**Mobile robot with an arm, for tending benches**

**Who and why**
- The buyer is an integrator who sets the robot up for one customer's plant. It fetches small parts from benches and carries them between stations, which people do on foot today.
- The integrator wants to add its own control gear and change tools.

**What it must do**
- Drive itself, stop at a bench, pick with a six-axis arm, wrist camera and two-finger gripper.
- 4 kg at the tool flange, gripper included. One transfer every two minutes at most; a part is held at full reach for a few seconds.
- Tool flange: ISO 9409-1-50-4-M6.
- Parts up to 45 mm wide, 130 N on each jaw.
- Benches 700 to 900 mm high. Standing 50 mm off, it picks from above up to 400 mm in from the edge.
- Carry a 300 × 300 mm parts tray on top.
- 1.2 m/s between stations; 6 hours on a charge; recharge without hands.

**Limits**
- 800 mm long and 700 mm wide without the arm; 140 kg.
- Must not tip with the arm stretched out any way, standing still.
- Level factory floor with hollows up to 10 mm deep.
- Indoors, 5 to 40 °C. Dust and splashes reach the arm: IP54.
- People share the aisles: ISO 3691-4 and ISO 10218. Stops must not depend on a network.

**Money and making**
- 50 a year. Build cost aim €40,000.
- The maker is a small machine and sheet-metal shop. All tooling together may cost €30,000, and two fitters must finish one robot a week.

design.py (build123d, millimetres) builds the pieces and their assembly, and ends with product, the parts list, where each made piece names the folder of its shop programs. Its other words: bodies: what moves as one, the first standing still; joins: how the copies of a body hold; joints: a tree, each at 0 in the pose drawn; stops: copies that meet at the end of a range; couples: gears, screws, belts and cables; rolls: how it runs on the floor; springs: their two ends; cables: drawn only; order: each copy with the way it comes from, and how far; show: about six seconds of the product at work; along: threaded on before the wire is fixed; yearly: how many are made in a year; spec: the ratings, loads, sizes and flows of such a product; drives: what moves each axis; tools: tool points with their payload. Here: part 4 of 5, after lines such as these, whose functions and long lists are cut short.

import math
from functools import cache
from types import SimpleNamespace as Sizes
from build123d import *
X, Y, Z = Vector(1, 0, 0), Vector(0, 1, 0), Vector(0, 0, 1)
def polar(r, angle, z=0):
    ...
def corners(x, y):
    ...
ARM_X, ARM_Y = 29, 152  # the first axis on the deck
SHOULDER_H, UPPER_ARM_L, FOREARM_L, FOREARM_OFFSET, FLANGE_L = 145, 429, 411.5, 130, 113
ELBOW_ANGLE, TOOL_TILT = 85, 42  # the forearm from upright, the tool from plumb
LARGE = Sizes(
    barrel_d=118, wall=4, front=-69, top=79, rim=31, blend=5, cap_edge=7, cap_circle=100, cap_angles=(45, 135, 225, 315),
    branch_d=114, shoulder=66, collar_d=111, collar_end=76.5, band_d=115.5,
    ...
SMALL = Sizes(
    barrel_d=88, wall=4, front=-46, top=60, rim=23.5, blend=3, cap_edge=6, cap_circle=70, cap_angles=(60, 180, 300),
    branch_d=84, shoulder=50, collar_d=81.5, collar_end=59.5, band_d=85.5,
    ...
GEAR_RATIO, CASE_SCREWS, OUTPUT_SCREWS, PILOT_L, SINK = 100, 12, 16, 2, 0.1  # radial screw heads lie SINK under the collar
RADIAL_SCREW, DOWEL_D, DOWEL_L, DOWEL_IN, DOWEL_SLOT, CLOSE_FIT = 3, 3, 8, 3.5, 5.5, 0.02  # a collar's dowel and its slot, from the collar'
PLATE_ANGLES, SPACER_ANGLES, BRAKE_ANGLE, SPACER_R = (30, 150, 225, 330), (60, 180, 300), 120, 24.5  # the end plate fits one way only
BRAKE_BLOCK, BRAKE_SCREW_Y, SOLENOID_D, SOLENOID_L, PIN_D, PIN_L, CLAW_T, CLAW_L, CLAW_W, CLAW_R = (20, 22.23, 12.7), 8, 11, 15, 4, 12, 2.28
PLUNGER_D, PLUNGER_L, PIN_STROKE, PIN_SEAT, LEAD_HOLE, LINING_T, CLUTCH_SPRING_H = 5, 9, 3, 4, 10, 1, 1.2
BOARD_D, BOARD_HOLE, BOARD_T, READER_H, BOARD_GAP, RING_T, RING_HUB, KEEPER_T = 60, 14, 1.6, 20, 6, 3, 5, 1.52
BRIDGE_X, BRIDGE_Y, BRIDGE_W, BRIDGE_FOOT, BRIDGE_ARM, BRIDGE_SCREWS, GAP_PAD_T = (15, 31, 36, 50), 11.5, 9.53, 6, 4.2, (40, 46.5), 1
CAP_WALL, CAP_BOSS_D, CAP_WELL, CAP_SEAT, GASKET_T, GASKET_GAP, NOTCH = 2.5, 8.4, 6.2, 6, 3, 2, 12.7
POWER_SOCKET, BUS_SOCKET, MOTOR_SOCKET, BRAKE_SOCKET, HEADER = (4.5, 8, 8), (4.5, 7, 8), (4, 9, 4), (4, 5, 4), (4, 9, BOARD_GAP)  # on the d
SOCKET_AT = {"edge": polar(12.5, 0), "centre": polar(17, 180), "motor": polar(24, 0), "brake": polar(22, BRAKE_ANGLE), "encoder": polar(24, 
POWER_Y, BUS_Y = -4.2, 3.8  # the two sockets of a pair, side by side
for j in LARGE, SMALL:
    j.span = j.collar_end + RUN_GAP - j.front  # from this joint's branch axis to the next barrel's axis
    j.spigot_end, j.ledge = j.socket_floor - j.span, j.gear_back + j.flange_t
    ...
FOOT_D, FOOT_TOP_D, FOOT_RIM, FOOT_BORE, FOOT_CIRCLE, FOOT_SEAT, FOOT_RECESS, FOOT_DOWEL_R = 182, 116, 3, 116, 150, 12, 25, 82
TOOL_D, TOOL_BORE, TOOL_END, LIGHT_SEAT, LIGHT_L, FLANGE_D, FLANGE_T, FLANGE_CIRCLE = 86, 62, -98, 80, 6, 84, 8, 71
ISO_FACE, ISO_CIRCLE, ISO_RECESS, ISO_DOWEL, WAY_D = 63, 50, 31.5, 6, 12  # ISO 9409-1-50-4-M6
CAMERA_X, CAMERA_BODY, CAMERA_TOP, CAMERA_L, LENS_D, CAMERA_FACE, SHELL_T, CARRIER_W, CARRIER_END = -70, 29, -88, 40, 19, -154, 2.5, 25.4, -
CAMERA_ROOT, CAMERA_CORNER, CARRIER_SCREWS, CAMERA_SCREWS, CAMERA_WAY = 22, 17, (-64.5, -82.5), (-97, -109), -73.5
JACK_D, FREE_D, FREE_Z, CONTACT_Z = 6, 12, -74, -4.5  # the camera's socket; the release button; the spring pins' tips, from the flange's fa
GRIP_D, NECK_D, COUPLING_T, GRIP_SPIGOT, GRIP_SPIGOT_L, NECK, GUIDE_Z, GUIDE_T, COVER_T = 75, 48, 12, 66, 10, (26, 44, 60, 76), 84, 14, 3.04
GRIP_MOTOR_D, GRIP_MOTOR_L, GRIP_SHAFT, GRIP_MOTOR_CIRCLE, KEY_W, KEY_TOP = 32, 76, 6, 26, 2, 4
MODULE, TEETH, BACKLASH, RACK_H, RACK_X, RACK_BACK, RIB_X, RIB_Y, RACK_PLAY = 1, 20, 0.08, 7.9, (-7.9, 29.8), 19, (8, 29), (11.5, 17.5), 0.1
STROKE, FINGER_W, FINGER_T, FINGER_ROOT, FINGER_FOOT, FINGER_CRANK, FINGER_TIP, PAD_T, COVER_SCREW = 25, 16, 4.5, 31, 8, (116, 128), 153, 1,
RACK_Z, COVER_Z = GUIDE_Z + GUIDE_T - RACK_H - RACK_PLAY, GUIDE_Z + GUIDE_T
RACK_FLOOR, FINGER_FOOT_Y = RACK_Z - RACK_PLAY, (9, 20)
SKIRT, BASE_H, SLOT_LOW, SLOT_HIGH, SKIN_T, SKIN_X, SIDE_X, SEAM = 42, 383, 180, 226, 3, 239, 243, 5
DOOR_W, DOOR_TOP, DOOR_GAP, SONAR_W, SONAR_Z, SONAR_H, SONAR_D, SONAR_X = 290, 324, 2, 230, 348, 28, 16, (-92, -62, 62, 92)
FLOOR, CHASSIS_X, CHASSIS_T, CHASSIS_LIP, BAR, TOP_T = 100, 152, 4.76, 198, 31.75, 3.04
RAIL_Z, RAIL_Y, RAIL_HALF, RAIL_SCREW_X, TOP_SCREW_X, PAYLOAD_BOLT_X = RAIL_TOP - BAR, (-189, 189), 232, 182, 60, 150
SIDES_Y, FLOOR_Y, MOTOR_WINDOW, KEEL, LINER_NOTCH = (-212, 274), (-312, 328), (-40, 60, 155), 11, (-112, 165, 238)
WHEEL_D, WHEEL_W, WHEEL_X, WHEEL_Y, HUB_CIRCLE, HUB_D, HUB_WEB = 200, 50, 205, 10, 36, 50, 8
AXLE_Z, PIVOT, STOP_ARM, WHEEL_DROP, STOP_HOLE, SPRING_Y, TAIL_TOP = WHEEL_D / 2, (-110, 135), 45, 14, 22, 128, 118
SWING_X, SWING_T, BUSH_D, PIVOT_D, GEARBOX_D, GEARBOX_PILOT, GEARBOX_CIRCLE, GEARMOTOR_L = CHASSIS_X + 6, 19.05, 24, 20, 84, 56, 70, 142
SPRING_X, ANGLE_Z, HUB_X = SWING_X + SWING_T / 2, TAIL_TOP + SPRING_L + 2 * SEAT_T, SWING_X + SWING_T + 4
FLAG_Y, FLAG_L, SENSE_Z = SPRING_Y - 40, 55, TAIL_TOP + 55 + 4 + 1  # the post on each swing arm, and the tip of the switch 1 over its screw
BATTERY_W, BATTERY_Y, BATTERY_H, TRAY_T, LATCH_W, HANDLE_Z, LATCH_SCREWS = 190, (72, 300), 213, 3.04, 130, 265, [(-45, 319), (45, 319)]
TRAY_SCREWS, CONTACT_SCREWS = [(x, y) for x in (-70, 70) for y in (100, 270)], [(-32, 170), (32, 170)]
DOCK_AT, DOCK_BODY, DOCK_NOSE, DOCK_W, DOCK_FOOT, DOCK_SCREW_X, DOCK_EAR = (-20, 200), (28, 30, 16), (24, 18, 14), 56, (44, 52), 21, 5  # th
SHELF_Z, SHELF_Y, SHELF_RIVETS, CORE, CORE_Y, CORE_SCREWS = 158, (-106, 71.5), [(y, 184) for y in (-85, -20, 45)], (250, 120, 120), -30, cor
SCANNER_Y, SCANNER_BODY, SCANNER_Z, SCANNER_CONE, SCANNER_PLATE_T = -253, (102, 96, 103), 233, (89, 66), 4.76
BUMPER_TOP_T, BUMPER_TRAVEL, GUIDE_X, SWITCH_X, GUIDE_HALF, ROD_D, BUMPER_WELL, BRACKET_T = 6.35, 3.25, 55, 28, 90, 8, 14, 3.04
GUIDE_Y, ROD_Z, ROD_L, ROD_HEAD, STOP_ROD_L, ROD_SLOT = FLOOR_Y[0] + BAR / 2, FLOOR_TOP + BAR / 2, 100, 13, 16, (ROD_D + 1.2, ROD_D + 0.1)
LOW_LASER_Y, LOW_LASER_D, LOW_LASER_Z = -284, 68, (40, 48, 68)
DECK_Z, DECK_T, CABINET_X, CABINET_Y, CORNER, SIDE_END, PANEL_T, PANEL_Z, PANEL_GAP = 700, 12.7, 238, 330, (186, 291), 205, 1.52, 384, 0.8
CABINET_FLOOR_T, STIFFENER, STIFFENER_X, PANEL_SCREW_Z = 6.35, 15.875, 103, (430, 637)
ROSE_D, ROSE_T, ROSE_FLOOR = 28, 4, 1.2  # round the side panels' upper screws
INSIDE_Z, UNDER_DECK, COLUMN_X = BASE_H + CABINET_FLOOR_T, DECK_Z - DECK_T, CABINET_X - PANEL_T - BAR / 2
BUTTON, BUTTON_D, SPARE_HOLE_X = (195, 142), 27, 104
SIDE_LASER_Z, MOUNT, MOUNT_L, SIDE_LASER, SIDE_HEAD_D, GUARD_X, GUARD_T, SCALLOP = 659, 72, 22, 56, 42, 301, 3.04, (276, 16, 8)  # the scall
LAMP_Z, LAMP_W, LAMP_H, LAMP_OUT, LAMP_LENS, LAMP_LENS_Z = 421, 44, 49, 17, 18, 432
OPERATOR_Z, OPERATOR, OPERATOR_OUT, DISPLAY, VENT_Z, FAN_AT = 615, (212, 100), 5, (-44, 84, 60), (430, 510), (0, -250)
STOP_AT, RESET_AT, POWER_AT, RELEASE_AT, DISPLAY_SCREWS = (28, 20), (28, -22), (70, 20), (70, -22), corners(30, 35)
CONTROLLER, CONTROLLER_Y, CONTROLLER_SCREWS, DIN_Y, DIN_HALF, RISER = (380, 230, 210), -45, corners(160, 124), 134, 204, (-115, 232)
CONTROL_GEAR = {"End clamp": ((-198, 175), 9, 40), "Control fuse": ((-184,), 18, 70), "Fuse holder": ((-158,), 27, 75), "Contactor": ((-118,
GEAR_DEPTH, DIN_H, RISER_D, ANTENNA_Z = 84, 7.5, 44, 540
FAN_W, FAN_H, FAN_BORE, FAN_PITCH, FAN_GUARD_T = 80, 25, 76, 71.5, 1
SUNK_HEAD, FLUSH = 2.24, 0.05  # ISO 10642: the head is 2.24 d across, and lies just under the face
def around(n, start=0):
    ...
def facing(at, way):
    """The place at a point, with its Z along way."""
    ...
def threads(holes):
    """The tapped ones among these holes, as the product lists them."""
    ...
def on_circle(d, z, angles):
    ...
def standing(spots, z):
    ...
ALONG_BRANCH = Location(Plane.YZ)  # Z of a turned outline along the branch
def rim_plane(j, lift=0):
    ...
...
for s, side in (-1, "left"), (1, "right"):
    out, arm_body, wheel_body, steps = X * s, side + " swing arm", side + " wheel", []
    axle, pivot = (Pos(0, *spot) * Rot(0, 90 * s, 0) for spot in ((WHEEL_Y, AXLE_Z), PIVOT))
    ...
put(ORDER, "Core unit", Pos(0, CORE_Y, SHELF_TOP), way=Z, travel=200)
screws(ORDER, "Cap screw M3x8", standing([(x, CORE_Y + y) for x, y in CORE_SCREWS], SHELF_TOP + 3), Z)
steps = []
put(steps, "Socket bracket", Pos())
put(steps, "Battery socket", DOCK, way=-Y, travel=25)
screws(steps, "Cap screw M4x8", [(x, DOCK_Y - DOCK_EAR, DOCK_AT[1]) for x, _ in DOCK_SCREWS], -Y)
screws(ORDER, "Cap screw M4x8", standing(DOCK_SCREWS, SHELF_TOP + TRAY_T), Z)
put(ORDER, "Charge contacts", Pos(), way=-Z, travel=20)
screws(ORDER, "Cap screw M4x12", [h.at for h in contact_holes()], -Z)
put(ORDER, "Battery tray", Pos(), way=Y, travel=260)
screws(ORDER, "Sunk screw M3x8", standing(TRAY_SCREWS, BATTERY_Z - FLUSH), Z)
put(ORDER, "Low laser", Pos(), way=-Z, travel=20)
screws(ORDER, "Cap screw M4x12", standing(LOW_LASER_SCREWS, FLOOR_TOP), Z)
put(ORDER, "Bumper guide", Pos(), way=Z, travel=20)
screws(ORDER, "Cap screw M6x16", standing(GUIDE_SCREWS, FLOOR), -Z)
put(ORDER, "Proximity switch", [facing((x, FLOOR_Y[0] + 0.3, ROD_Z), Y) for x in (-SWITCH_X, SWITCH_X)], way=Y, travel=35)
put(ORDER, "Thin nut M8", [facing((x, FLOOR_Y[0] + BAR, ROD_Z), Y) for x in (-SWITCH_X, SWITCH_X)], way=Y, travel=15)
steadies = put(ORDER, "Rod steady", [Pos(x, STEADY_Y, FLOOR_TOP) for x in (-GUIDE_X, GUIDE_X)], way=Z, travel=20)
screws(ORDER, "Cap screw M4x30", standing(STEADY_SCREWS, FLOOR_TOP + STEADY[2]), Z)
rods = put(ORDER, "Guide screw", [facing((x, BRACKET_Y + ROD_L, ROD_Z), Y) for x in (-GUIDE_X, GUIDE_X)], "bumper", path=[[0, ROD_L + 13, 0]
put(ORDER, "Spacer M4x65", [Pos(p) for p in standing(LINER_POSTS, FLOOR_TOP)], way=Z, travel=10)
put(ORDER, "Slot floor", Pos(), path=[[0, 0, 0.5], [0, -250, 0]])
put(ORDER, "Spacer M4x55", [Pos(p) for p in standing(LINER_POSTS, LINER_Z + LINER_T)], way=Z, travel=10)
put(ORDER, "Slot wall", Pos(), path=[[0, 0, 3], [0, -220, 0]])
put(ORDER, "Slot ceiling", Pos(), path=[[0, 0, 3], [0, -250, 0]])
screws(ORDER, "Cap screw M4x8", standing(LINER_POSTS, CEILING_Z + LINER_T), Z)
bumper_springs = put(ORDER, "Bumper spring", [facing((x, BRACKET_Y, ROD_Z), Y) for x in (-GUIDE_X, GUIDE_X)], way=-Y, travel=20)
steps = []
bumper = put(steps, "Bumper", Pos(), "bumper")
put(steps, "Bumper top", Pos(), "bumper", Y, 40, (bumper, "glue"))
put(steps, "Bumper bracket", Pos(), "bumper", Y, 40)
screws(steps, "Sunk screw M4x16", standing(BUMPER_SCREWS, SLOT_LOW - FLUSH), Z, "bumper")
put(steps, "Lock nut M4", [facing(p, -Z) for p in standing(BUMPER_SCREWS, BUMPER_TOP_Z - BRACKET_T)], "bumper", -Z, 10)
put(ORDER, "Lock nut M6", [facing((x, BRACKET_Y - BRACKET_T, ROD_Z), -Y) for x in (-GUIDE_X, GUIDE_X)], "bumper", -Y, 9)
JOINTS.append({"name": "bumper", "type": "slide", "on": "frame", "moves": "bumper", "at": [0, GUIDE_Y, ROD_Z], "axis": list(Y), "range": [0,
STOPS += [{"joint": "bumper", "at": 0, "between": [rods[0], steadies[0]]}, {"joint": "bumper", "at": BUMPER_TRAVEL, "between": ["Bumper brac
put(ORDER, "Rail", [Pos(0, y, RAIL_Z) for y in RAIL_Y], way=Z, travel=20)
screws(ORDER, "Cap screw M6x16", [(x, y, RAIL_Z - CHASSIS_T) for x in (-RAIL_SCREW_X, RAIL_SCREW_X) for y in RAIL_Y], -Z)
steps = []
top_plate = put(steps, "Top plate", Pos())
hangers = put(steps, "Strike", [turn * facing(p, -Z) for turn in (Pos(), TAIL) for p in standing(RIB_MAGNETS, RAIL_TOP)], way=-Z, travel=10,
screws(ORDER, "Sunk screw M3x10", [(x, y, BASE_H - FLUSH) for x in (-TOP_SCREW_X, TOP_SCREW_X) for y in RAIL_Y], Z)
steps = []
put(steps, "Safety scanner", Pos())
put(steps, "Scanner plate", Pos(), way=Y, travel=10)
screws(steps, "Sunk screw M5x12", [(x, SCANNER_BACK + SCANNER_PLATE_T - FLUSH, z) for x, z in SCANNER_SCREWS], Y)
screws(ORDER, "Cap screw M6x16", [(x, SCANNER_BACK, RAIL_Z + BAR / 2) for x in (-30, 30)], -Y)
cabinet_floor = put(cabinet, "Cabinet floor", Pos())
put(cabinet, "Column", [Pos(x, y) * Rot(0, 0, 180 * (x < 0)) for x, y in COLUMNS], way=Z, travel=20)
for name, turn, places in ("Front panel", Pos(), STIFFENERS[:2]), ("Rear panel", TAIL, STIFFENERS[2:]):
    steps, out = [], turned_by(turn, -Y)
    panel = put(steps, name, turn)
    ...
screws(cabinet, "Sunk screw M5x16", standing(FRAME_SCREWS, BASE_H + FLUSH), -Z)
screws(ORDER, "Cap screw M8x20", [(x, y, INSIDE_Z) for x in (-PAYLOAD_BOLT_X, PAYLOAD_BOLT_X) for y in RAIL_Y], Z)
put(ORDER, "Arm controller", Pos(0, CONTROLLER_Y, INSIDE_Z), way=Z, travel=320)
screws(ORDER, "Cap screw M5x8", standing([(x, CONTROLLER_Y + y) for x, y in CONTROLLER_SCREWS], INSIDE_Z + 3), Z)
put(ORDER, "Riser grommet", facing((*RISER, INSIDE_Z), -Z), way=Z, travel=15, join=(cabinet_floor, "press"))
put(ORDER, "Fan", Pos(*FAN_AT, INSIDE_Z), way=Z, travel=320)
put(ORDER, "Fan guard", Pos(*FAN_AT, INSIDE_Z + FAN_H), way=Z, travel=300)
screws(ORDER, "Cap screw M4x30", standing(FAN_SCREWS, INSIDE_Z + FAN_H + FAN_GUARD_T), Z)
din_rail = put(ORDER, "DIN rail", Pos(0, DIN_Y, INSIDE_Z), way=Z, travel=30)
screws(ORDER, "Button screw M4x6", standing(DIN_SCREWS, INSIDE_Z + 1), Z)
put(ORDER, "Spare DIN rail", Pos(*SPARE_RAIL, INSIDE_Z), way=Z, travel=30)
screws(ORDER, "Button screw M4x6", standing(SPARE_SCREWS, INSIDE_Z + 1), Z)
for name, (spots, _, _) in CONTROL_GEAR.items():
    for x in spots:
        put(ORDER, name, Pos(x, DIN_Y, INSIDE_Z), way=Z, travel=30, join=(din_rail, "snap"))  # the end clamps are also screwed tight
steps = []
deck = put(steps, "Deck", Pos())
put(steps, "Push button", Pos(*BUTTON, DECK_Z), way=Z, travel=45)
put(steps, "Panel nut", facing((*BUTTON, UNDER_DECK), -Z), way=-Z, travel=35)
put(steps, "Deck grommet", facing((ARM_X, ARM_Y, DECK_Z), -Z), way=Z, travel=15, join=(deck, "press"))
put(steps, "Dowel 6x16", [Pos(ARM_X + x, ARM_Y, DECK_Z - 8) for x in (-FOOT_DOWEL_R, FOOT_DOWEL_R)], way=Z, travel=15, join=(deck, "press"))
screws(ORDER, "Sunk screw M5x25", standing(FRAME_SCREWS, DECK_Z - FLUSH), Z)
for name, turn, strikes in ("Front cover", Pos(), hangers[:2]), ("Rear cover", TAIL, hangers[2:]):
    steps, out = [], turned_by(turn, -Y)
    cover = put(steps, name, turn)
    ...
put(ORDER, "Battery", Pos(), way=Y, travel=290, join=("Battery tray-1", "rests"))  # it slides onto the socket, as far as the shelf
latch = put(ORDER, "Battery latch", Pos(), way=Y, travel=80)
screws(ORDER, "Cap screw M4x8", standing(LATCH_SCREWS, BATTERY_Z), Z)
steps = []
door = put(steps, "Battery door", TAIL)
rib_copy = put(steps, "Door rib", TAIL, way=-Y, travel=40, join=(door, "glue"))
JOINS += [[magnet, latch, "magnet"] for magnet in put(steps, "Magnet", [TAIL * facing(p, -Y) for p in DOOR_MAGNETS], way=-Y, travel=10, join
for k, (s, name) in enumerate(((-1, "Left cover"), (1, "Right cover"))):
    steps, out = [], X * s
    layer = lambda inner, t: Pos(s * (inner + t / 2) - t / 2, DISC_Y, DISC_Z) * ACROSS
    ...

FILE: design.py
# Side panels
for s, name, turn in (-1, "Left panel", TAIL), (1, "Right panel", Pos()):
    steps, out, mount = [], X * s, Pos(s * CABINET_X, 0, SIDE_LASER_Z) * Rot(0, 90 * s, 0)
    put(steps, "Side panel", turn)
    put(steps, "Laser mount", mount, way=out, travel=10)
    screws(steps, "Tapping screw 2.9x9.5", [(s * (CABINET_X - PANEL_T), y, z) for y, z in MOUNT_SCREWS], -out)
    put(steps, "Side laser", mount, way=out, travel=50)
    put(steps, "Laser guard", mount, way=Y, travel=80)
    screws(steps, "Button screw M3x16", [(x, MOUNT / 2 + GUARD_T, z) for x, z in LASER_SCREWS], Y, frame=mount)
    put_group(ORDER, name, steps, out, 70)
    put(ORDER, "Panel rose", [facing((s * CABINET_X, y, PANEL_SCREW_Z[1]), out) for y in RAIL_Y], way=out, travel=10)
    screws(ORDER, "Button screw M5x10", [(s * (CABINET_X + x), y, z) for y in RAIL_Y for x, z in zip((0, ROSE_FLOOR), PANEL_SCREW_Z)], out)

# The arm's frames: each joint's housing, and the links between them
frame_at = lambda origin, branch, axis: Location(Plane(origin=origin, x_dir=branch, z_dir=axis))
TOOL_WAY, WRIST_WAY = (turned_by(Rot(-TOOL_TILT, 0, 0), v) for v in (-Z, -Y))
J1 = frame_at((ARM_X, ARM_Y, DECK_Z + SHOULDER_H), -X, Z)
J2 = frame_at(J1.position - X * LARGE.span, Z, -X)
J3 = frame_at(J2.position + Z * UPPER_ARM_L, -Z, -X)
UPPER_ARM = Pos(J2.position + Z * UPPER_ARM_L / 2)
FOREARM = Pos(J3.position + X * FOREARM_OFFSET) * Rot(ELBOW_ANGLE, 0, 0)
J4 = FOREARM * frame_at(Z * FOREARM_L, -Z, X)
J5 = frame_at(J4.position - X * SMALL.span, X, -WRIST_WAY)
J6 = frame_at(J5.position + WRIST_WAY * SMALL.span, -WRIST_WAY, -TOOL_WAY)
GRIPPER = J6 * Pos(0, 0, -FLANGE_L) * Rot(180, 0, 0) * Rot(0, 0, -90)

# name, size, housing's frame and body, the collar that its output sits in and that body, range from this pose, speed
AXES = [("J1", LARGE, J1, "shoulder", J1 * Pos(0, 0, -LARGE.span), "frame", [-270, 270], 180),
        ("J2", LARGE, J2, "upper arm", J1 * ALONG_BRANCH, "shoulder", [-180, 180], 180),
        ("J3", LARGE, J3, "upper arm", FOREARM * ELBOW_COLLAR, "forearm", [-155 - ELBOW_ANGLE, 155 - ELBOW_ANGLE], 180),
        ("J4", SMALL, J4, "forearm", J5 * ALONG_BRANCH, "wrist 1", [-180 + TOOL_TILT + ELBOW_ANGLE - 90, 180 + TOOL_TILT + ELBOW_ANGLE - 90], 225),
        ("J5", SMALL, J5, "wrist 1", J6 * ALONG_BRANCH, "wrist 2", [-270, 90], 225),
        ("J6", SMALL, J6, "wrist 2", J6 * TOOL_COLLAR, "tool", [-270, 270], 225)]
LINKS = ["frame", "shoulder", "upper arm", "forearm", "wrist 1", "wrist 2", "tool"]


def size_name(j):
    return "Large " if j is LARGE else "Small "


def collar_dowel(steps, j, collar, body, link):
    """The dowel in a link's spigot, which ends just under the collar's outside."""
    put(steps, "Dowel 3x8", collar * facing((j.collar_d / 2 - 0.3, 0, j.collar_end - DOWEL_IN), -X), body, turned_by(collar, X), 12, (link, "press"))

def joint_module(k):
    """The steps that build one joint in its housing."""
    name, j, at, body, collar, output, travel, speed = AXES[k]
    size, rotor, up, out = size_name(j), name + " rotor", turned_by(at, Z), collar * Pos(0, 0, j.span)
    small_screw, plate_screw = ("Button screw M3x6", "Cap screw M3x10") if j is LARGE else ("Button screw M2.5x6", "Cap screw M2.5x10")
    bearing = lambda z: [(size + "bearing outer", at * Pos(0, 0, z), body), (size + "bearing inner", at * Pos(0, 0, z), rotor)]
    steps, motor, shaft_steps, clutch, brake, flange_steps, board_steps = [], [], [], [], [], [], []

    sleeve = put(motor, size + "sleeve", at, body)
    put(motor, "Dowel 3x8", at * Pos(sleeve_dowel(j) - Z * DOWEL_L / 2), body, up, 12, (sleeve, "press"))
    stator = put(motor, size + "stator", at, body, up, 50, (sleeve, "glue"))
    shaft = put(shaft_steps, size + "shaft", at, rotor)
    magnet = put(shaft_steps, size + "magnet ring", at, rotor, up, 65, (shaft, "glue"))
    put_group(motor, rotor, shaft_steps, up, 95)
    JOINS.append([put_unit(motor, bearing(j.gear_back), -up, 40)[1], shaft, "press"])
    put(motor, size + "keeper", at * Pos(0, 0, j.gear_back - KEEPER_T), body, -up, 40)
    screws(motor, small_screw, on_circle(j.keeper_circle, j.gear_back - KEEPER_T, around(3)), -Z, body, at)
    case, rigid, wave = put_unit(motor, [(size + "gear case", at, body), (size + "gear output", out, output), (size + "wave generator", at, rotor)], -up, 40)
    JOINS.append([wave, shaft, "press"])

    housing = put(steps, size + "housing", at, body)
    put_group(steps, name + " motor", motor, -up, 110)
    screws(steps, f"Cap screw M{j.screw}x{j.gear_screw_l}", on_circle(j.gear_circle, j.gear_ring, gear_angles()), -Z, body, at)
    put(steps, size + "seal", at, body, -up, 10, (housing, "press"))
    JOINS.append([put_unit(steps, bearing(j.rear_bearing), up, 50)[1], shaft, "press"])
    put(steps, size + "wave spring", at, body, up, 45)
    plate = put(steps, size + "end plate", at, body, up, 50)
    put(steps, size + "lead grommet", at * facing((j.lead_r, 0, j.plate_top), -Z), body, up, 40, (plate, "press"))
    screws(steps, plate_screw, on_circle(j.plate_circle, j.plate_top, PLATE_ANGLES), Z, body, at)

    star = name + " brake wheel"
    hub = put(clutch, size + "brake hub", at, rotor)
    put(clutch, size + "lining", at, rotor, -up, 15, (hub, "glue"))
    wheel = put(clutch, size + "brake wheel", at, star, -up, 15)
    spring = put(clutch, size + "clutch spring", at, rotor, -up, 15)
    put(clutch, size + "circlip", at, rotor, -up, 10, (hub, "snap"))
    put(clutch, size + "motor ring", at, rotor, up, 10, (hub, "glue"))
    JOINS.append([put_unit(clutch, [(size + "tube bearing outer", at * Pos(0, 0, j.hub_floor), rotor), (size + "tube bearing inner", at * Pos(0, 0, j.hub_floor), output)], up, 15)[0], hub, "glue"])
    put_group(steps, name + " clutch", clutch, up, 45)
    JOINS.append([hub, shaft, "press"])

    seat, pin = at * brake_place(j), name + " brake pin"
    along = seat * Pos(BRAKE_BLOCK[0] - SOLENOID_L, 0, BRAKE_BLOCK[2] / 2) * ACROSS
    guide = put(brake, "Brake block", seat, body)
    solenoid, plunger = put_unit(brake, [("Solenoid", along, body), ("Plunger", along * Pos(0, 0, PIN_STROKE), pin)], turned_by(seat, X), 20)
    JOINS.append([solenoid, guide, "glue"])
    put(brake, "Brake pin", along * Pos(0, 0, PIN_STROKE + PIN_SEAT - PIN_L), pin, turned_by(seat, -X), 15, (plunger, "glue"))
    put_group(steps, name + " brake", brake, up, 40)
    screws(steps, "Cap screw M2.5x20", [(5, y, BRAKE_BLOCK[2]) for y in (-BRAKE_SCREW_Y, BRAKE_SCREW_Y)], Z, body, seat)

    flange = put(flange_steps, size + "flange" if k else "Foot", out, output)
    if k:
        collar_dowel(flange_steps, j, collar, output, flange)
    put(flange_steps, size + "nose seal", out, output, up, 10, (flange, "press"))
    put(flange_steps, size + "output tube", out, output, up, 15, (flange, "press"))
    put_group(steps, name + " output", flange_steps, -up, 125)
    screws(steps, f"Cap screw M{j.screw}x{j.out_screw_l}", [h.at for h in output_holes(j)], -Z, output, out)
    ring_steps, set_screw = [], output_ring_holes(j)[0]
    put(ring_steps, size + "output ring", at, output)
    screws(ring_steps, "Set screw M2.5x3", [set_screw.at + set_screw.way * CLOSE_FIT / 2], -set_screw.way, output, at)
    put_group(steps, name + " output ring", ring_steps, up, 35)

    spacers = lambda z: [at * Pos(p) for p in on_circle(2 * SPACER_R, z, SPACER_ANGLES)]
    put(steps, "Spacer M2.5x20", spacers(j.plate_top), body, up, 40)
    put(steps, size + "encoder reader", at * Pos(0, 0, j.reader), body, up, 35)
    put(steps, "Spacer M2.5x6", spacers(j.reader + BOARD_T), body, up, 30)
    for place in [at * Pos(0, y, j.plate_top) for y in (-BRIDGE_Y, BRIDGE_Y) if j is LARGE]:
        bridge = put(steps, "Heat bridge", place, body, up, 40)
        screws(steps, "Cap screw M3x10", [h.at for h in bridge_holes()], Z, body, place)
        put(steps, "Gap pad", place, body, up, 20, (bridge, "glue"))
    board = put(board_steps, "Drive board", at * Pos(0, 0, j.board), body)
    socket = lambda key, y=0: at * Pos(SOCKET_AT[key] + Z * (j.board + BOARD_T)) * Rot(0, 0, math.degrees(math.atan2(SOCKET_AT[key].Y, SOCKET_AT[key].X))) * Pos(0, y)
    for piece, y in ("Power socket", POWER_Y), ("Bus socket", BUS_Y):
        put(board_steps, piece, [socket(key, y) for key in ("edge", "centre")], body, up, 10, (board, "solder"))
    put(board_steps, "Brake socket", socket("brake"), body, up, 10, (board, "solder"))
    put(board_steps, "Motor socket", socket("motor"), body, up, 10, (board, "solder"))
    put(board_steps, "Encoder header", socket("encoder") * Pos(0, 0, -BOARD_T) * Rot(180, 0, 0), body, -up, 10, (board, "solder"))
    put_group(steps, name + " board", board_steps, up, 35)
    screws(steps, "Cap screw M2.5x6", on_circle(2 * SPACER_R, j.board + BOARD_T, SPACER_ANGLES), Z, body, at)

    axis = {"J1": Z, "J5": WRIST_WAY, "J6": TOOL_WAY}.get(name, X)
    hinge(name, LINKS[k], LINKS[k + 1], at.position, axis, range=travel)  # the arm's own range; the controller keeps the arm out of the cabinet
    hinge(rotor, body, rotor, at.position, axis)
    hinge(name + " clutch", rotor, star, at.position, axis, holds_by=[spring, wheel])
    JOINTS.append({"name": pin, "type": "slide", "on": body, "moves": pin, "at": list(along.position), "axis": list(turned_by(seat, -X)), "range": [0, PIN_STROKE], "holds_by": [solenoid, plunger]})
    STOPS.extend({"joint": pin, "at": end, "between": [plunger, stop]} for end, stop in ((0, solenoid), (PIN_STROKE, guide)))
    sense, driven = (1, rigid) if body == LINKS[k] else (-1, case)
    COUPLES.append({"follows": rotor, "drive": name, "ratio": sense * (GEAR_RATIO + 1), "between": [wave, driven], "unit": True})
    # The gear's ratings; the motor gives more. Stretched level with 4 kg, J2 bears 120 Nm: a passing load, under the gear's repeated peak and held on the brake at rest.
    DRIVES.append({"joint": name, "by": [stator, magnet], "rated": 67 if j is LARGE else 24, "peak": 157 if j is LARGE else 54, "speed": speed, "brake": True})
    return steps


def close_collar(j, collar, body, band, seat):
    """The radial screws of a collar, and the band over them."""
    for h in collar_holes(j, Pos()):
        screws(ORDER, f"Sunk screw M{RADIAL_SCREW}x{j.radial_l}", [h.at + h.way * SINK], -h.way, body, collar, lift=30)
    put(ORDER, band, collar, body, join=(seat, "press"), in_place="opened")  # it is rolled on before the collar is closed, and holds by its stretch


put_group(ORDER, "J1", joint_module(0), Z, 20)
for angle in around(4, 45):  # J1 is turned a quarter for the two bolts under its branch
    put(ORDER, "Cap screw M10x25", Pos(ARM_X, ARM_Y) * Pos(polar(FOOT_CIRCLE / 2, angle, DECK_Z + FOOT_SEAT)), path=[[0, 0, 27], list(polar(120, angle))])
put_group(ORDER, "J2", joint_module(1), -X, 30)
close_collar(LARGE, J1 * ALONG_BRANCH, "shoulder", "Large band", "Large housing-1")
steps = []
upper_arm = put(steps, "Upper arm", UPPER_ARM, "upper arm")
for end in TUBE_COLLARS:
    collar_dowel(steps, LARGE, UPPER_ARM * end, "upper arm", upper_arm)
put_group(ORDER, "upper arm", steps, Z, 20)
close_collar(LARGE, J2 * ALONG_BRANCH, "upper arm", "Large dark band", "Large housing-2")
put_group(ORDER, "J3", joint_module(2), Z, 20)
close_collar(LARGE, J3 * ALONG_BRANCH, "upper arm", "Large dark band", "Large housing-3")
steps = []
collar_dowel(steps, SMALL, FOREARM * WRIST_COLLAR, "forearm", put(steps, "Forearm", FOREARM, "forearm"))
put_group(ORDER, "forearm", steps, X, 20)
close_collar(LARGE, FOREARM * ELBOW_COLLAR, "forearm", "Large band", "Forearm-1")
for k, body, band in (3, "forearm", "Small dark band"), (4, "wrist 1", "Small band"), (5, "wrist 2", "Small band"):
    put_group(ORDER, AXES[k][0], joint_module(k), turned_by(AXES[k][2], -X), 20)
    close_collar(SMALL, AXES[k][2] * ALONG_BRANCH, body, band, f"Small housing-{k - 2}")
for _, j, at, body, *_ in AXES:
    put(ORDER, size_name(j) + "gasket", at * Location(rim_plane(j)), body, turned_by(at, Z), 70)
    put(ORDER, size_name(j) + "cap", at, body, turned_by(at, Z), 70)
    put(ORDER, "Cap screw M3x10", [at * Pos(p) for p in on_circle(j.cap_circle, j.plate_top + CAP_SEAT, j.cap_angles)], body, turned_by(at, Z), 65)

# Tool end
FRONT = turned_by(J6, -X)
steps = []
tool_housing = put(steps, "Tool housing", J6, "tool")
put(steps, "Camera socket", J6 * facing((1 - TOOL_BORE / 2, 0, CAMERA_WAY), -X), "tool", FRONT, 20)
put(steps, "Free button", J6 * facing((TOOL_D / 2, 0, FREE_Z), X), "tool", -FRONT, 20, (tool_housing, "glue"))
put_group(ORDER, "tool housing", steps, TOOL_WAY, 20)
close_collar(SMALL, J6 * TOOL_COLLAR, "tool", "Small band", tool_housing)
put(ORDER, "Light ring", J6, "tool", TOOL_WAY, 15)
steps = []
tool_flange = put(steps, "Tool flange", J6, "tool")
put(steps, "Tool socket", J6, "tool", TOOL_WAY, 20, (tool_flange, "glue"))
put(steps, "Tool board", J6, "tool", -TOOL_WAY, 10)
screws(steps, "Cap screw M3x10", [p + Z * TOOL_BOARD_H for p in TOOL_BOARD_SCREWS], Z, "tool", J6)
put_group(ORDER, "tool flange", steps, TOOL_WAY, 20)
screws(ORDER, "Cap screw M4x16", on_circle(FLANGE_CIRCLE, TOOL_END - FLANGE_T, around(4, 45)), -Z, "tool", J6)

# Gripper
put(ORDER, "Dowel 6x12", GRIPPER * Pos(0, ISO_CIRCLE / 2, -6), "tool", TOOL_WAY, 15, (tool_flange, "press"))
put(ORDER, "Coupling", GRIPPER, "tool", TOOL_WAY, 50)
screws(ORDER, "Cap screw M6x20", on_circle(ISO_CIRCLE, COUPLING_T + GRIP_SPIGOT_L - COUPLING_WELL, around(4, 45)), Z, "tool", GRIPPER)
steps, head = [], []
put(steps, "Gripper body", GRIPPER, "tool")
put(head, "Gripper guide", GRIPPER, "tool")
grip_motor = put_unit(head, [("Gripper motor", GRIPPER, "tool"), ("Gripper motor shaft", GRIPPER, "pinion")], -TOOL_WAY, 20)
put(head, "Tool plug", GRIPPER, "tool", -TOOL_WAY, 10, (grip_motor[0], "glue"))
screws(head, "Sunk screw M3x10", on_circle(GRIP_MOTOR_CIRCLE, RACK_FLOOR - FLUSH, around(4, 45)), Z, "tool", GRIPPER)
pinion = put(head, "Pinion", GRIPPER, "pinion", TOOL_WAY, 15, (grip_motor[1], "glue"))  # the key drives it, retaining compound keeps it on
put_group(steps, "gripper head", head, TOOL_WAY, 95)
FINGERS = [("finger 1", GRIPPER), ("finger 2", GRIPPER * Rot(0, 0, 180))]
racks = [put(steps, "Rack", place, name, TOOL_WAY, 15) for name, place in FINGERS]
put(steps, "Gripper cover", GRIPPER, "tool", TOOL_WAY, 10)
screws(steps, "Sunk screw M3x22", standing(corners(*COVER_SCREW), COVER_Z + COVER_T - FLUSH), Z, "tool", GRIPPER)
hinge("grip", "tool", "pinion", GRIPPER.position, TOOL_WAY, range=[0, math.degrees(STROKE / (MODULE * TEETH / 2))])
DRIVES.append({"joint": "grip", "by": grip_motor, "rated": 4, "peak": 5, "speed": 110, "brake": True})  # after the racks' friction 130 N on each pad, 160 N at most; the gap closes at 38 mm/s
for (name, place), rack in zip(FINGERS, racks):
    finger_steps = []
    finger = put(finger_steps, "Finger", place, name)
    put(finger_steps, "Pad", place * frame_at((STROKE, 0, (FINGER_CRANK[1] + FINGER_TIP) / 2 + 1), Z, X), name, turned_by(place, -X), 10, (finger, "glue"))
    put_group(steps, name, finger_steps, TOOL_WAY, 10)
    screws(steps, "Cap screw M3x14", [h.at for h in finger_holes()], Z, name, place)
    JOINTS.append({"name": name, "type": "slide", "on": "tool", "moves": name, "at": list((place * Pos(0, MODULE * TEETH / 2, COVER_Z)).position), "axis": list(turned_by(place, -X)), "range": [0, STROKE]})
    COUPLES.append({"follows": name, "drive": "grip", "ratio": math.radians(MODULE * TEETH / 2), "between": [rack, pinion]})
put_group(ORDER, "gripper", steps, TOOL_WAY, 50)
for way in GRIP_RADIAL:
    screws(ORDER, "Sunk screw M4x12", [way * (GRIP_D / 2 - SINK) + Z * GRIP_RADIAL_Z], way, "tool", GRIPPER)


# Camera
steps = []
put(steps, "Camera carrier", J6, "tool")
put(steps, "Camera", J6, "tool", FRONT, 10)
screws(steps, "Cap screw M3x12", [(-TOOL_D / 2 - 4.5, 0, z) for z in CAMERA_SCREWS], X, "tool", J6)
put_group(ORDER, "camera", steps, FRONT, 20)
screws(ORDER, "Cap screw M4x16", [(CARRIER_X + 4.5, 0, z) for z in CARRIER_SCREWS], -X, "tool", J6)
put(ORDER, "Thin nut M6", J6 * frame_at((CARRIER_X, 0, CAMERA_WAY), Y, -X), "tool", FRONT, 10)  # locks the camera's socket
steps = []
shell = put(steps, "Camera shell", J6, "tool")
put(steps, "Insert M3", [J6 * facing(p, -Z) for p in FACE_SCREWS], "tool", TOOL_WAY, 8, (shell, "press"))
put_group(ORDER, "camera shell", steps, FRONT, 80)
screws(ORDER, "Sunk screw M3x8", [p + Z * (SHELL_T - FLUSH) for p in SHELL_SCREWS], Z, "tool", J6)
put(ORDER, "Camera face", J6, "tool", TOOL_WAY, 45)
put(ORDER, "Face screw", [J6 * facing(p - Z * (SHELL_T - FLUSH), -Z) for p in FACE_SCREWS], "tool", TOOL_WAY, 10)

# Tray frame
put(ORDER, "Tray frame", Pos(), way=Z, travel=40)
screws(ORDER, "Button screw M5x25", [h.at for h in tray_frame_holes()], Z)


# ---------------------------------------------------------------- cables
# Each ends in a plug or terminal on its unit and is tied next to it; ties, and the plugs of bought units, are left out
CABLES = []


def cable(d, *points, body="frame", finish="black rubber"):
    """A cable along a line of points, or of (body, point), bent at three diameters."""
    bodies, points = zip(*((p[0], Vector(p[1])) if isinstance(p[0] if isinstance(p, tuple) else 0, str) else (body, Vector(p)) for p in points))
    through = []
    for k, (a, b) in enumerate(fold_run(points, 3.05 * d)):
        way = list((points[k + 1] - points[k]).normalized())
        through += [[bodies[k], list(a), way]] + [[bodies[k + 1], list(b), way]] * ((b - a).length > 1 or k == len(points) - 2)
    CABLES.append({"d": d, "finish": finish, "through": through})


def fold_run(points, radius):
    """The straights that are left between the bends."""
    ways = [(b - a).normalized() for a, b in zip(points, points[1:])]
    legs = [0, *(radius * math.tan(math.radians(u.get_angle(v)) / 2) for u, v in zip(ways, ways[1:])), 0]
    return [(points[k] + way * legs[k], points[k + 1] - way * legs[k + 1]) for k, way in enumerate(ways)]


def within(body, frame, *points):
    return [(body, (frame * Pos(p)).position) for p in points]


# The harness is four loose strands: 48 V, its return, the camera's coaxial cable, and the bus with the standing 24 V.
# For each: its place in the output tube, across its socket, and in the row that drops into the branch.
STRANDS = [((1.7, 1.7), POWER_Y - 2, -4.6), ((-1.7, 1.7), POWER_Y + 2, -1.6), ((1.7, -1.7), None, 1), ((-1.7, -1.7), BUS_Y, 3.7)]
PLUS, MINUS, COAX, BUS = range(4)
COAX_D, BUS_D, WIRE_H = 2, 3, 6


def strand(n, j, *points):
    cable((j.wire_d, j.wire_d, COAX_D, BUS_D)[n], *points, finish="red rubber" if n == PLUS else "black rubber")


def over_board(j, n):
    return j.board + BOARD_T + (BUS_SOCKET[2] + COAX_D if n == COAX else WIRE_H)


def from_centre(k, n):
    """From a drive board's centre sockets down the output tube. The strands lie in a slack half turn there; 270 degrees of twist take up 0.5 of their length."""
    _, j, at, body, _, output, *_ = AXES[k]
    (x, y), across, _ = STRANDS[n]
    start = [] if n == COAX else [(SOCKET_AT["centre"].X + BUS_SOCKET[0] / 2, -across, over_board(j, n))]
    return (within(body, at, *start, (x, y, over_board(j, n)), (x, y, j.plate_top), (-y, x, (j.plate_top + j.gear_face) / 2))
            + within(output, at, (-x, -y, j.gear_face - j.web - 1)))


def from_edge(k, n):
    """From a drive board's edge sockets through the end plate's notch into the branch."""
    _, j, at, body, *_ = AXES[k]
    _, across, y = STRANDS[n]
    start = [] if n == COAX else [(SOCKET_AT["edge"].X + BUS_SOCKET[0] / 2, across, over_board(j, n))]
    return within(body, at, *start, (j.way_r, y, over_board(j, n)), (j.way_r, y, 0))


def harness(n):
    """One strand's runs, from the controller to the first board, from board to board, and on into the tool housing."""
    (x, y), _, row = STRANDS[n]
    drop, level = J1 * Pos(-x, -y), DUCT_Z + 4 * n
    first = [(drop.position.X, CONTROLLER_REAR, level), (drop.position.X, drop.position.Y, level), *from_centre(0, n)[::-1]]
    elbow = within("forearm", FOREARM, (-25, row, 0), (0, row, 25))
    end = [(-x, -y, CAMERA_WAY), (1 - TOOL_BORE / 2, 0, CAMERA_WAY)] if n == COAX else [(-x, -y, -58), (row, 16, -76), (row, 16, TOOL_BOARD_TOP)]
    return [first, from_edge(0, n) + from_centre(1, n)[::-1], from_edge(1, n) + from_edge(2, n)[::-1], from_centre(2, n) + elbow + from_edge(3, n)[::-1],
            *(from_centre(k, n) + from_edge(k + 1, n)[::-1] for k in (3, 4)), from_centre(5, n) + within("tool", J6, *end)]


CORE_FRONT, CORE_REAR, CORE_TOP, CONTROLLER_REAR = CORE_Y - CORE[1] / 2, CORE_Y + CORE[1] / 2, SHELF_TOP + CORE[2], CONTROLLER_Y + CONTROLLER[1] / 2
PLUG_Z, DUCT_Z = SHELF_TOP + 40, INSIDE_Z + 170
TOOL_BOARD_TOP = TOOL_END + PILOT_L + TOOL_BOARD_H

# In the arm. The plugs are 9.2 across their corners, and pass the smallest tube, 10.3, one after the other.
for n in PLUS, MINUS, BUS:
    for k, run in enumerate(harness(n)):
        strand(n, LARGE if k < 3 else SMALL, *run)
strand(COAX, SMALL, *(point for run in harness(COAX) for point in run))  # it parts at a snap-on coupling of 4 under each cap
for _, j, at, body, *_ in AXES:
    lead, outside, level = j.block_r + SOLENOID_L, BOARD_D / 2 + 2.5, j.board + BOARD_T + 2
    for y in -2.3, 0, 2.3:
        rise = [(j.lead_r, j.stator + j.stator_l), (j.lead_r, j.plate_top + 2), (outside, j.rings), (outside, level), (SOCKET_AT["motor"].X + MOTOR_SOCKET[0] / 2, level)]
        cable(j.phase_d, *within(body, at, *((x, y, z) for x, z in rise)))
    cable(1.5, *within(body, at * Rot(0, 0, BRAKE_ANGLE), (lead, 0, j.pin + SOLENOID_D / 2), (lead, 0, level), (SOCKET_AT["brake"].length + BRAKE_SOCKET[0] / 2, 0, level)))
cable(2.5, *within("tool", J6, (1 - TOOL_BORE / 2 - JACK_L, 0, CAMERA_WAY), (CAMERA_X, 0, CAMERA_WAY), (CAMERA_X, 0, CAMERA_TOP)))
cable(2, *within("tool", J6, (TOOL_BORE / 2 - 4, 0, TOOL_END + LIGHT_L / 2), (LIGHT_SEAT / 2, 0, TOOL_END + LIGHT_L / 2)))
cable(2, *within("tool", J6, (TOOL_BORE / 2 - 2, 0, FREE_Z), (20, 0, FREE_Z), (20, 0, TOOL_BOARD_TOP)))
cable(2.5, *within("tool", J6, (0, -18, TOOL_BOARD_TOP), (0, -18, TOOL_BOARD_TOP + 9), (0, 0, TOOL_BOARD_TOP + 9), (0, 0, TOOL_END + PILOT_L)))

# In the base. The battery's two leads are 25 mm2, the charging pair 4 mm2.
for s, colour in (1, "red rubber"), (-1, "black rubber"):
    x, y, z = DOCK_AT[0] + 6 * s, DOCK_Y - 6.5, DOCK_AT[1] + DOCK_BODY[1] / 2
    cable(10, (x, y, z), (x, y, z + 40), (x, CORE_REAR, z + 40), finish=colour)
    cable(4.5, *((CHARGE_LEAD + 2.6 * s, *p) for p in ((CONTACT_SCREWS[0][1] - 30, 70), (MOTOR_LEAD[1], 70), (MOTOR_LEAD[1], PLUG_Z), (CORE_REAR, PLUG_Z))), finish=colour)
cable(4, (DOCK_AT[0], DOCK_Y - DOCK_BODY[2], DOCK_AT[1]), (DOCK_AT[0], CORE_REAR, DOCK_AT[1]))  # the battery's data
cable(7, (0, SCANNER_BACK, SCANNER_Z + 40), (0, CORE_FRONT, SCANNER_Z + 40))
cable(5, (0, LOW_LASER_Y + 18, FLOOR), (0, LOW_LASER_Y + 18, ROD_Z), (0, -130, ROD_Z), (0, -130, PLUG_Z), (0, CORE_FRONT, PLUG_Z))
for s, side in (-1, "left"), (1, "right"):
    x, y, gland = s * MOTOR_LEAD[0], MOTOR_LEAD[1], (GEARBOX_D / 2 - 2) / math.sqrt(2)
    cable(7, (x, CORE_REAR, PLUG_Z), (x, y, PLUG_Z), (x, y, AXLE_Z + y - WHEEL_Y), (side + " swing arm", (x, WHEEL_Y + gland, AXLE_Z + gland)), finish="orange rubber")
    cable(3, (s * SWITCH_X, FLOOR_Y[0] + 42.3, ROD_Z), (s * SWITCH_X, -130, ROD_Z), (s * SWITCH_X, -130, PLUG_Z), (s * SWITCH_X, CORE_FRONT, PLUG_Z))
    cable(3, *((s * x, LED_WAY[0] + y, LED_WAY[1]) for x, y in ((CORE[0] / 2, 0), (170, 0), (178, 60), (212, 60), (220, 0), (SIDE_X - 1, 0))))  # with slack to take the cover off
    x, y, z = RISER[0] - 2, RISER[1] + 12 + 4 * s, CORE_TOP - 45 - 8 * s
    cable(5, (s * (CABINET_X - 20), 0, SIDE_LASER_Z), (x + 20 * s, 0, SIDE_LASER_Z), (x + 20 * s, y, SIDE_LASER_Z), (x, y, DUCT_Z), (x, y, z), (x, CORE_REAR, z))
for x in SONAR_X:
    z = (BATTERY_Z + BATTERY_H + RAIL_Z) / 2
    cable(3, (x, -SONAR_FACE - 14, SONAR_Z), (x, 270, SONAR_Z), (x, 240, z), (x, 0, z), (x, 0, CORE_TOP))

# In the cabinet.
def terminal(name, x=0, y=0, copy=0):
    spots, _, high = CONTROL_GEAR[name]
    return Vector(spots[copy] + x, DIN_Y + y, INSIDE_Z + 4 + high)


def lifted(point, z):
    return Vector(point.X, point.Y, z)


def jumper(d, a, b, rise=0, **more):
    z = max(a.Z, b.Z) + 3.2 * d + rise
    cable(d, a, lifted(a, z), lifted(b, z), b, **more)


def feeder(d, end, *points, **more):
    """From a device along these points, and down onto a terminal."""
    cable(d, *points, lifted(end, Vector(points[-1]).Z), end, **more)


x, y = RISER[0] - 2, RISER[1] - 10
feeder(6, terminal("Fuse holder", 0, 28), (x, CORE_REAR, CORE_TOP - 16), (x, y, CORE_TOP - 16), (x, y, DUCT_Z - 20), finish="red rubber")
cable(6, (x, CORE_REAR, CORE_TOP - 26), (x, RISER[1], CORE_TOP - 26), (x, RISER[1], DUCT_Z + 25), (x, CONTROLLER_REAR, DUCT_Z + 25))  # the return
x, y = RISER[0] + 12, RISER[1]
feeder(6, terminal("Router", 0, 32), (x, CORE_REAR, CORE_TOP - 16), (x, y, CORE_TOP - 16), (x, y, DUCT_Z + 10), (terminal("Router").X - 20, y, DUCT_Z + 10))
x, y, z = RISER[0] - 9, RISER[1] - 8, CORE_TOP - 62
feeder(6, terminal("Safety controller", 4, 26), (x + 3, CORE_REAR, z), (x, y, z), (x, y, DUCT_Z + 40), finish="yellow rubber")  # the stop loop: two channels each way
x, y, z = RISER[0] - 15, RISER[1] + 5, SCANNER_Z + 40
feeder(5, terminal("Safety controller", 14, 36), (-7, SCANNER_BACK, z), (-7, -140, z), (x - 5, -140, z - 18), (x, y, z - 18), (x, y, DUCT_Z + 48), finish="yellow rubber")  # the scanner's two safety outputs
jumper(6, terminal("Fuse holder", 0, -30), terminal("Contactor", 0, -30), finish="red rubber")
jumper(6, terminal("Contactor", 0, 30), terminal("Contactor", 0, 30, 1), finish="red rubber")
feeder(6, terminal("Contactor", 0, -14, 1), (terminal("Contactor", copy=1).X, CONTROLLER_REAR, DUCT_Z), finish="red rubber")
jumper(4, terminal("Fuse holder", 0, -14), terminal("Control fuse", 0, -30), finish="red rubber")
jumper(3, terminal("Control fuse"), terminal("Converter", -10), 18, finish="red rubber")
feeder(3, terminal("Converter", -10, -22), (terminal("Converter", -10).X, CONTROLLER_REAR, DUCT_Z + 8))  # its return
feeder(3, terminal("Converter", 0, -38), (terminal("Converter").X, CONTROLLER_REAR, DUCT_Z + 20), finish="red rubber")  # the arm's standing supply
feeder(5, terminal("Router", 10, -24), (terminal("Router", 10).X, CONTROLLER_REAR, DUCT_Z))  # the arm's network
feeder(3, terminal("Router", -10, 24), (0, CABINET_Y - 14, ANTENNA_Z), (0, 270, ANTENNA_Z))
for (x, z), y, low in (POWER_AT, RISER[1] + 10, CORE_TOP - 43), (RELEASE_AT, RISER[1] - 12, CORE_TOP - 6):
    drop, high = RISER[0] + 10, OPERATOR_Z + z
    cable(3, (-x, -OPERATOR_FACE - 40, high), (-x, y, high), (drop, y, high), (drop, y, low), (drop, CORE_REAR, low))
for name, y, rise in ("Safety controller", -32, 0), ("PLC", -24, 8), ("Router", -16, 16):
    jumper(3, terminal("Converter", 10, y), terminal(name, -10, y), rise, finish="red rubber")
for copy in 0, 1:
    jumper(2, terminal("Safety controller", -18, 8 + 8 * copy), terminal("Contactor", 0, 8 + 8 * copy, copy), 6)
jumper(3, terminal("Safety controller", 15, -6), terminal("PLC", -20, -6))
jumper(4, terminal("Safety controller", 15, 6), terminal("Router", 0, 6), 6)
jumper(4, terminal("PLC", 20, -34), terminal("Router", 8, -34))
feeder(4, terminal("Safety controller", 18, -38), (terminal("Safety controller", 18).X, CONTROLLER_REAR, DUCT_Z - 12))
feeder(2, terminal("Converter", -10, 20), (30, FAN_AT[1] + FAN_W / 2, INSIDE_Z + 12), (30, -190, INSIDE_Z + 12), (30, -190, OPERATOR_Z - 8))
for (x, z), deep, spot in (STOP_AT, 45, -16), (RESET_AT, 40, -6):
    feeder(4, terminal("Safety controller", spot, 36), (-x, -OPERATOR_FACE - deep, OPERATOR_Z + z), (-x, 255 + spot, OPERATOR_Z + z))
feeder(4, terminal("PLC", -15, 32), (-DISPLAY[0], -OPERATOR_FACE - 28, OPERATOR_Z), (-DISPLAY[0], 260, OPERATOR_Z))
feeder(3, terminal("PLC", 15, 20), (*BUTTON, DECK_Z - 40), (*BUTTON, OPERATOR_Z))
feeder(3, terminal("PLC", 0, -38), (0, -CABINET_Y, LAMP_LENS_Z), (0, -200, LAMP_LENS_Z), (0, -200, OPERATOR_Z))
feeder(4, terminal("Safety controller", 10, 0), *((FRONT_STOP * Pos(0, 0, -deep)).position for deep in (45, 75)))  # the front stop button

# The switches at the upper stops: in by the side grommets, under the LED rings' leads, and up the riser to the safety controller.
x, y, z = CHASSIS_X - 16, LED_WAY[0], LED_WAY[1] - 5
from_switch = lambda s: [(s * SPRING_X, FLAG_Y, SENSE_Z + 42), (s * SPRING_X, FLAG_Y, z), (s * SPRING_X, y, z), (s * x, y, z)]
feeder(3, terminal("Safety controller", -8, 0), *from_switch(-1), (RISER[0] - 16, RISER[1] - 6, z), (RISER[0] - 16, RISER[1] - 6, OPERATOR_Z + 32))
feeder(3, terminal("Safety controller", -18, -6), *from_switch(1), (x, MOTOR_LEAD[1], z), (x, MOTOR_LEAD[1], CORE_TOP + 19), (RISER[0] + 5, MOTOR_LEAD[1], CORE_TOP + 19),
       (RISER[0] + 5, RISER[1] + 5, CORE_TOP + 19), (RISER[0] + 5, RISER[1] + 5, OPERATOR_Z + 10))

# ---------------------------------------------------------------- what each piece is
ALU, SHEET, CAST = "aluminium 6061-T6", "aluminium 5052-H32", "aluminium A356"
DARK, GREY, WHITE, PALE, BLACK, ANODISED = "#5a5b58 paint", "#858586 plastic", "#e2e2e0 plastic", "#d8d8da paint", "#1c1c1c paint", "#262626 anodised aluminium"


def made(name, material, finish, folder=None, **more):
    return {name: {"folder": folder or name.lower().replace(" ", "_"), "material": material, "finish": finish, **more}}


def bought(name, what, finish, grams=None, material=None, holes=(), **more):
    known = {"grams": grams, "material": material, "threads": threads(holes)}
    return {name: {"bought": what, "finish": finish, **{k: v for k, v in known.items() if v}, **more}}


def grommet(name, hole_d):
    return bought(name, f"rubber grommet for a hole of {hole_d}", "black rubber", None, "rubber NBR")


def thread(male, d, pitch, start, end):
    return [{"male": male, "d": d, "pitch": pitch, "from": [0, 0, start], "to": [0, 0, end]}]


def joint_pieces(j):
    size, large = size_name(j), j is LARGE
    pick = lambda a, b: a if large else b
    gear = f"strain wave reducer unit size {pick(25, 17)}, 100:1, hollow, with crossed roller bearing, {pick(67, 24)} Nm rated, {pick(157, 54)} Nm peak"
    motor = f"frameless brushless motor {j.stator_d} x {j.stator_l}, 48 V, {pick('400 W, 1.2 Nm rated, 3.6 Nm peak', '150 W, 0.4 Nm rated, 1.2 Nm peak')}"
    bearing, tube_bearing, slip = "BEARING " + pick("6805", "6803"), "BEARING " + pick("6803", "6801"), f"{j.claw_root - 0.4:g} x {j.hub_d + 0.2:g}"
    return [made(size + "housing", CAST, DARK), made(size + "cap", "PA12", GREY), made(size + "gasket", "foam", "#808080 rubber"), made(size + "band", "rubber EPDM", "#8a8a8a rubber"),
            made(size + "dark band", "rubber EPDM", "#5a5b58 rubber", size.lower().strip() + "_band"), made(size + "sleeve", ALU, "aluminium"), made(size + "end plate", ALU, "aluminium"),
            made(size + "flange", ALU, "aluminium"), made(size + "keeper", "stainless steel 304", "stainless steel"), made(size + "shaft", "alloy steel 42CrMo4", "steel"),
            made(size + "brake hub", "steel C45", "blackened steel"), made(size + "brake wheel", "steel C45", "blackened steel"), made(size + "output tube", "stainless steel 304", "stainless steel"),
            bought(size + "gear case", gear, "blackened steel", pick(690, 290), "steel"), bought(size + "gear output", gear, "steel", pick(440, 190), "steel", gear_output_holes(j)),
            bought(size + "wave generator", gear, "steel", pick(180, 80), "steel"), bought(size + "stator", motor, "copper", pick(620, 170)), bought(size + "magnet ring", motor, "steel", pick(190, 50)),
            {size + kind + part: {"bought": what} for kind, what in (("bearing ", bearing), ("tube bearing ", tube_bearing)) for part in ("outer", "inner")},
            bought(size + "wave spring", f"wave spring washer for a bearing of {j.bearing[1]}, 1.8 high when free", "steel", pick(1.5, 0.8), "spring steel", flexible=True),
            bought(size + "clutch spring", f"nested wave spring washer for a shaft of {j.hub_d}, 2.4 high when free, {j.clutch_n} N at {CLUTCH_SPRING_H}", "steel", pick(2, 1), "spring steel", flexible=True),
            bought(size + "lining", f"friction lining washer {slip} x {LINING_T}, dry, friction 0.35", "#5a4030 plastic", pick(0.6, 0.3)),
            bought(size + "circlip", f"DIN 471 circlip {j.hub_d} x {j.clip[1]}", "blackened steel", None, "spring steel"),
            bought(size + "lead grommet", f"slit rubber grommet for a hole of {LEAD_HOLE}", "black rubber", None, "rubber NBR"),
            bought(size + "seal", f"rotary lip seal {j.seal_d} x {j.gear_d} x {j.seal_l}", "black rubber", pick(9, 5), "rubber NBR"),
            bought(size + "nose seal", "rotary lip seal {} x {} x {}".format(*j.nose_seal), "black rubber", pick(3, 1.5), "rubber NBR"),
            bought(size + "motor ring", f"magnetic encoder ring {j.motor_ring_d} mm, 17 bit", "black plastic", pick(14, 11)),
            bought(size + "output ring", f"magnetic encoder ring {j.output_ring_d} mm on a hub, absolute, 19 bit", "black plastic", pick(12, 9), holes=output_ring_holes(j)),
            bought(size + "encoder reader", f"dual encoder read head board for rings {j.motor_ring_d} and {j.output_ring_d}, 3.3 V 0.3 W", "green plastic", 10)]


SCREW_STANDARDS = {"Cap": "ISO4762", "Button": "ISO7380", "Sunk": "ISO10642", "Set": "ISO4026", "Tapping": "TAPPING"}
CASTER = "swivel caster 75 x 30, M12 stem, conductive rubber, 75 kg"
GEARMOTOR = "brushless geared motor 24 V 200 W, planetary 30:1, flange output, with encoder and spring brake"
SOLENOID = "tubular pull solenoid actuator 11 x 15, 12 V 27 ohm, 5.3 W to pull in and 1.3 W to hold, stroke 3, with return spring of 0.15 to 0.33 N"
GRIP_MOTOR = "flat brushless geared motor 32 x 76, 24 V 15 W, planetary 246:1, 4 Nm rated, 5 Nm peak, with brake and built-in controller"
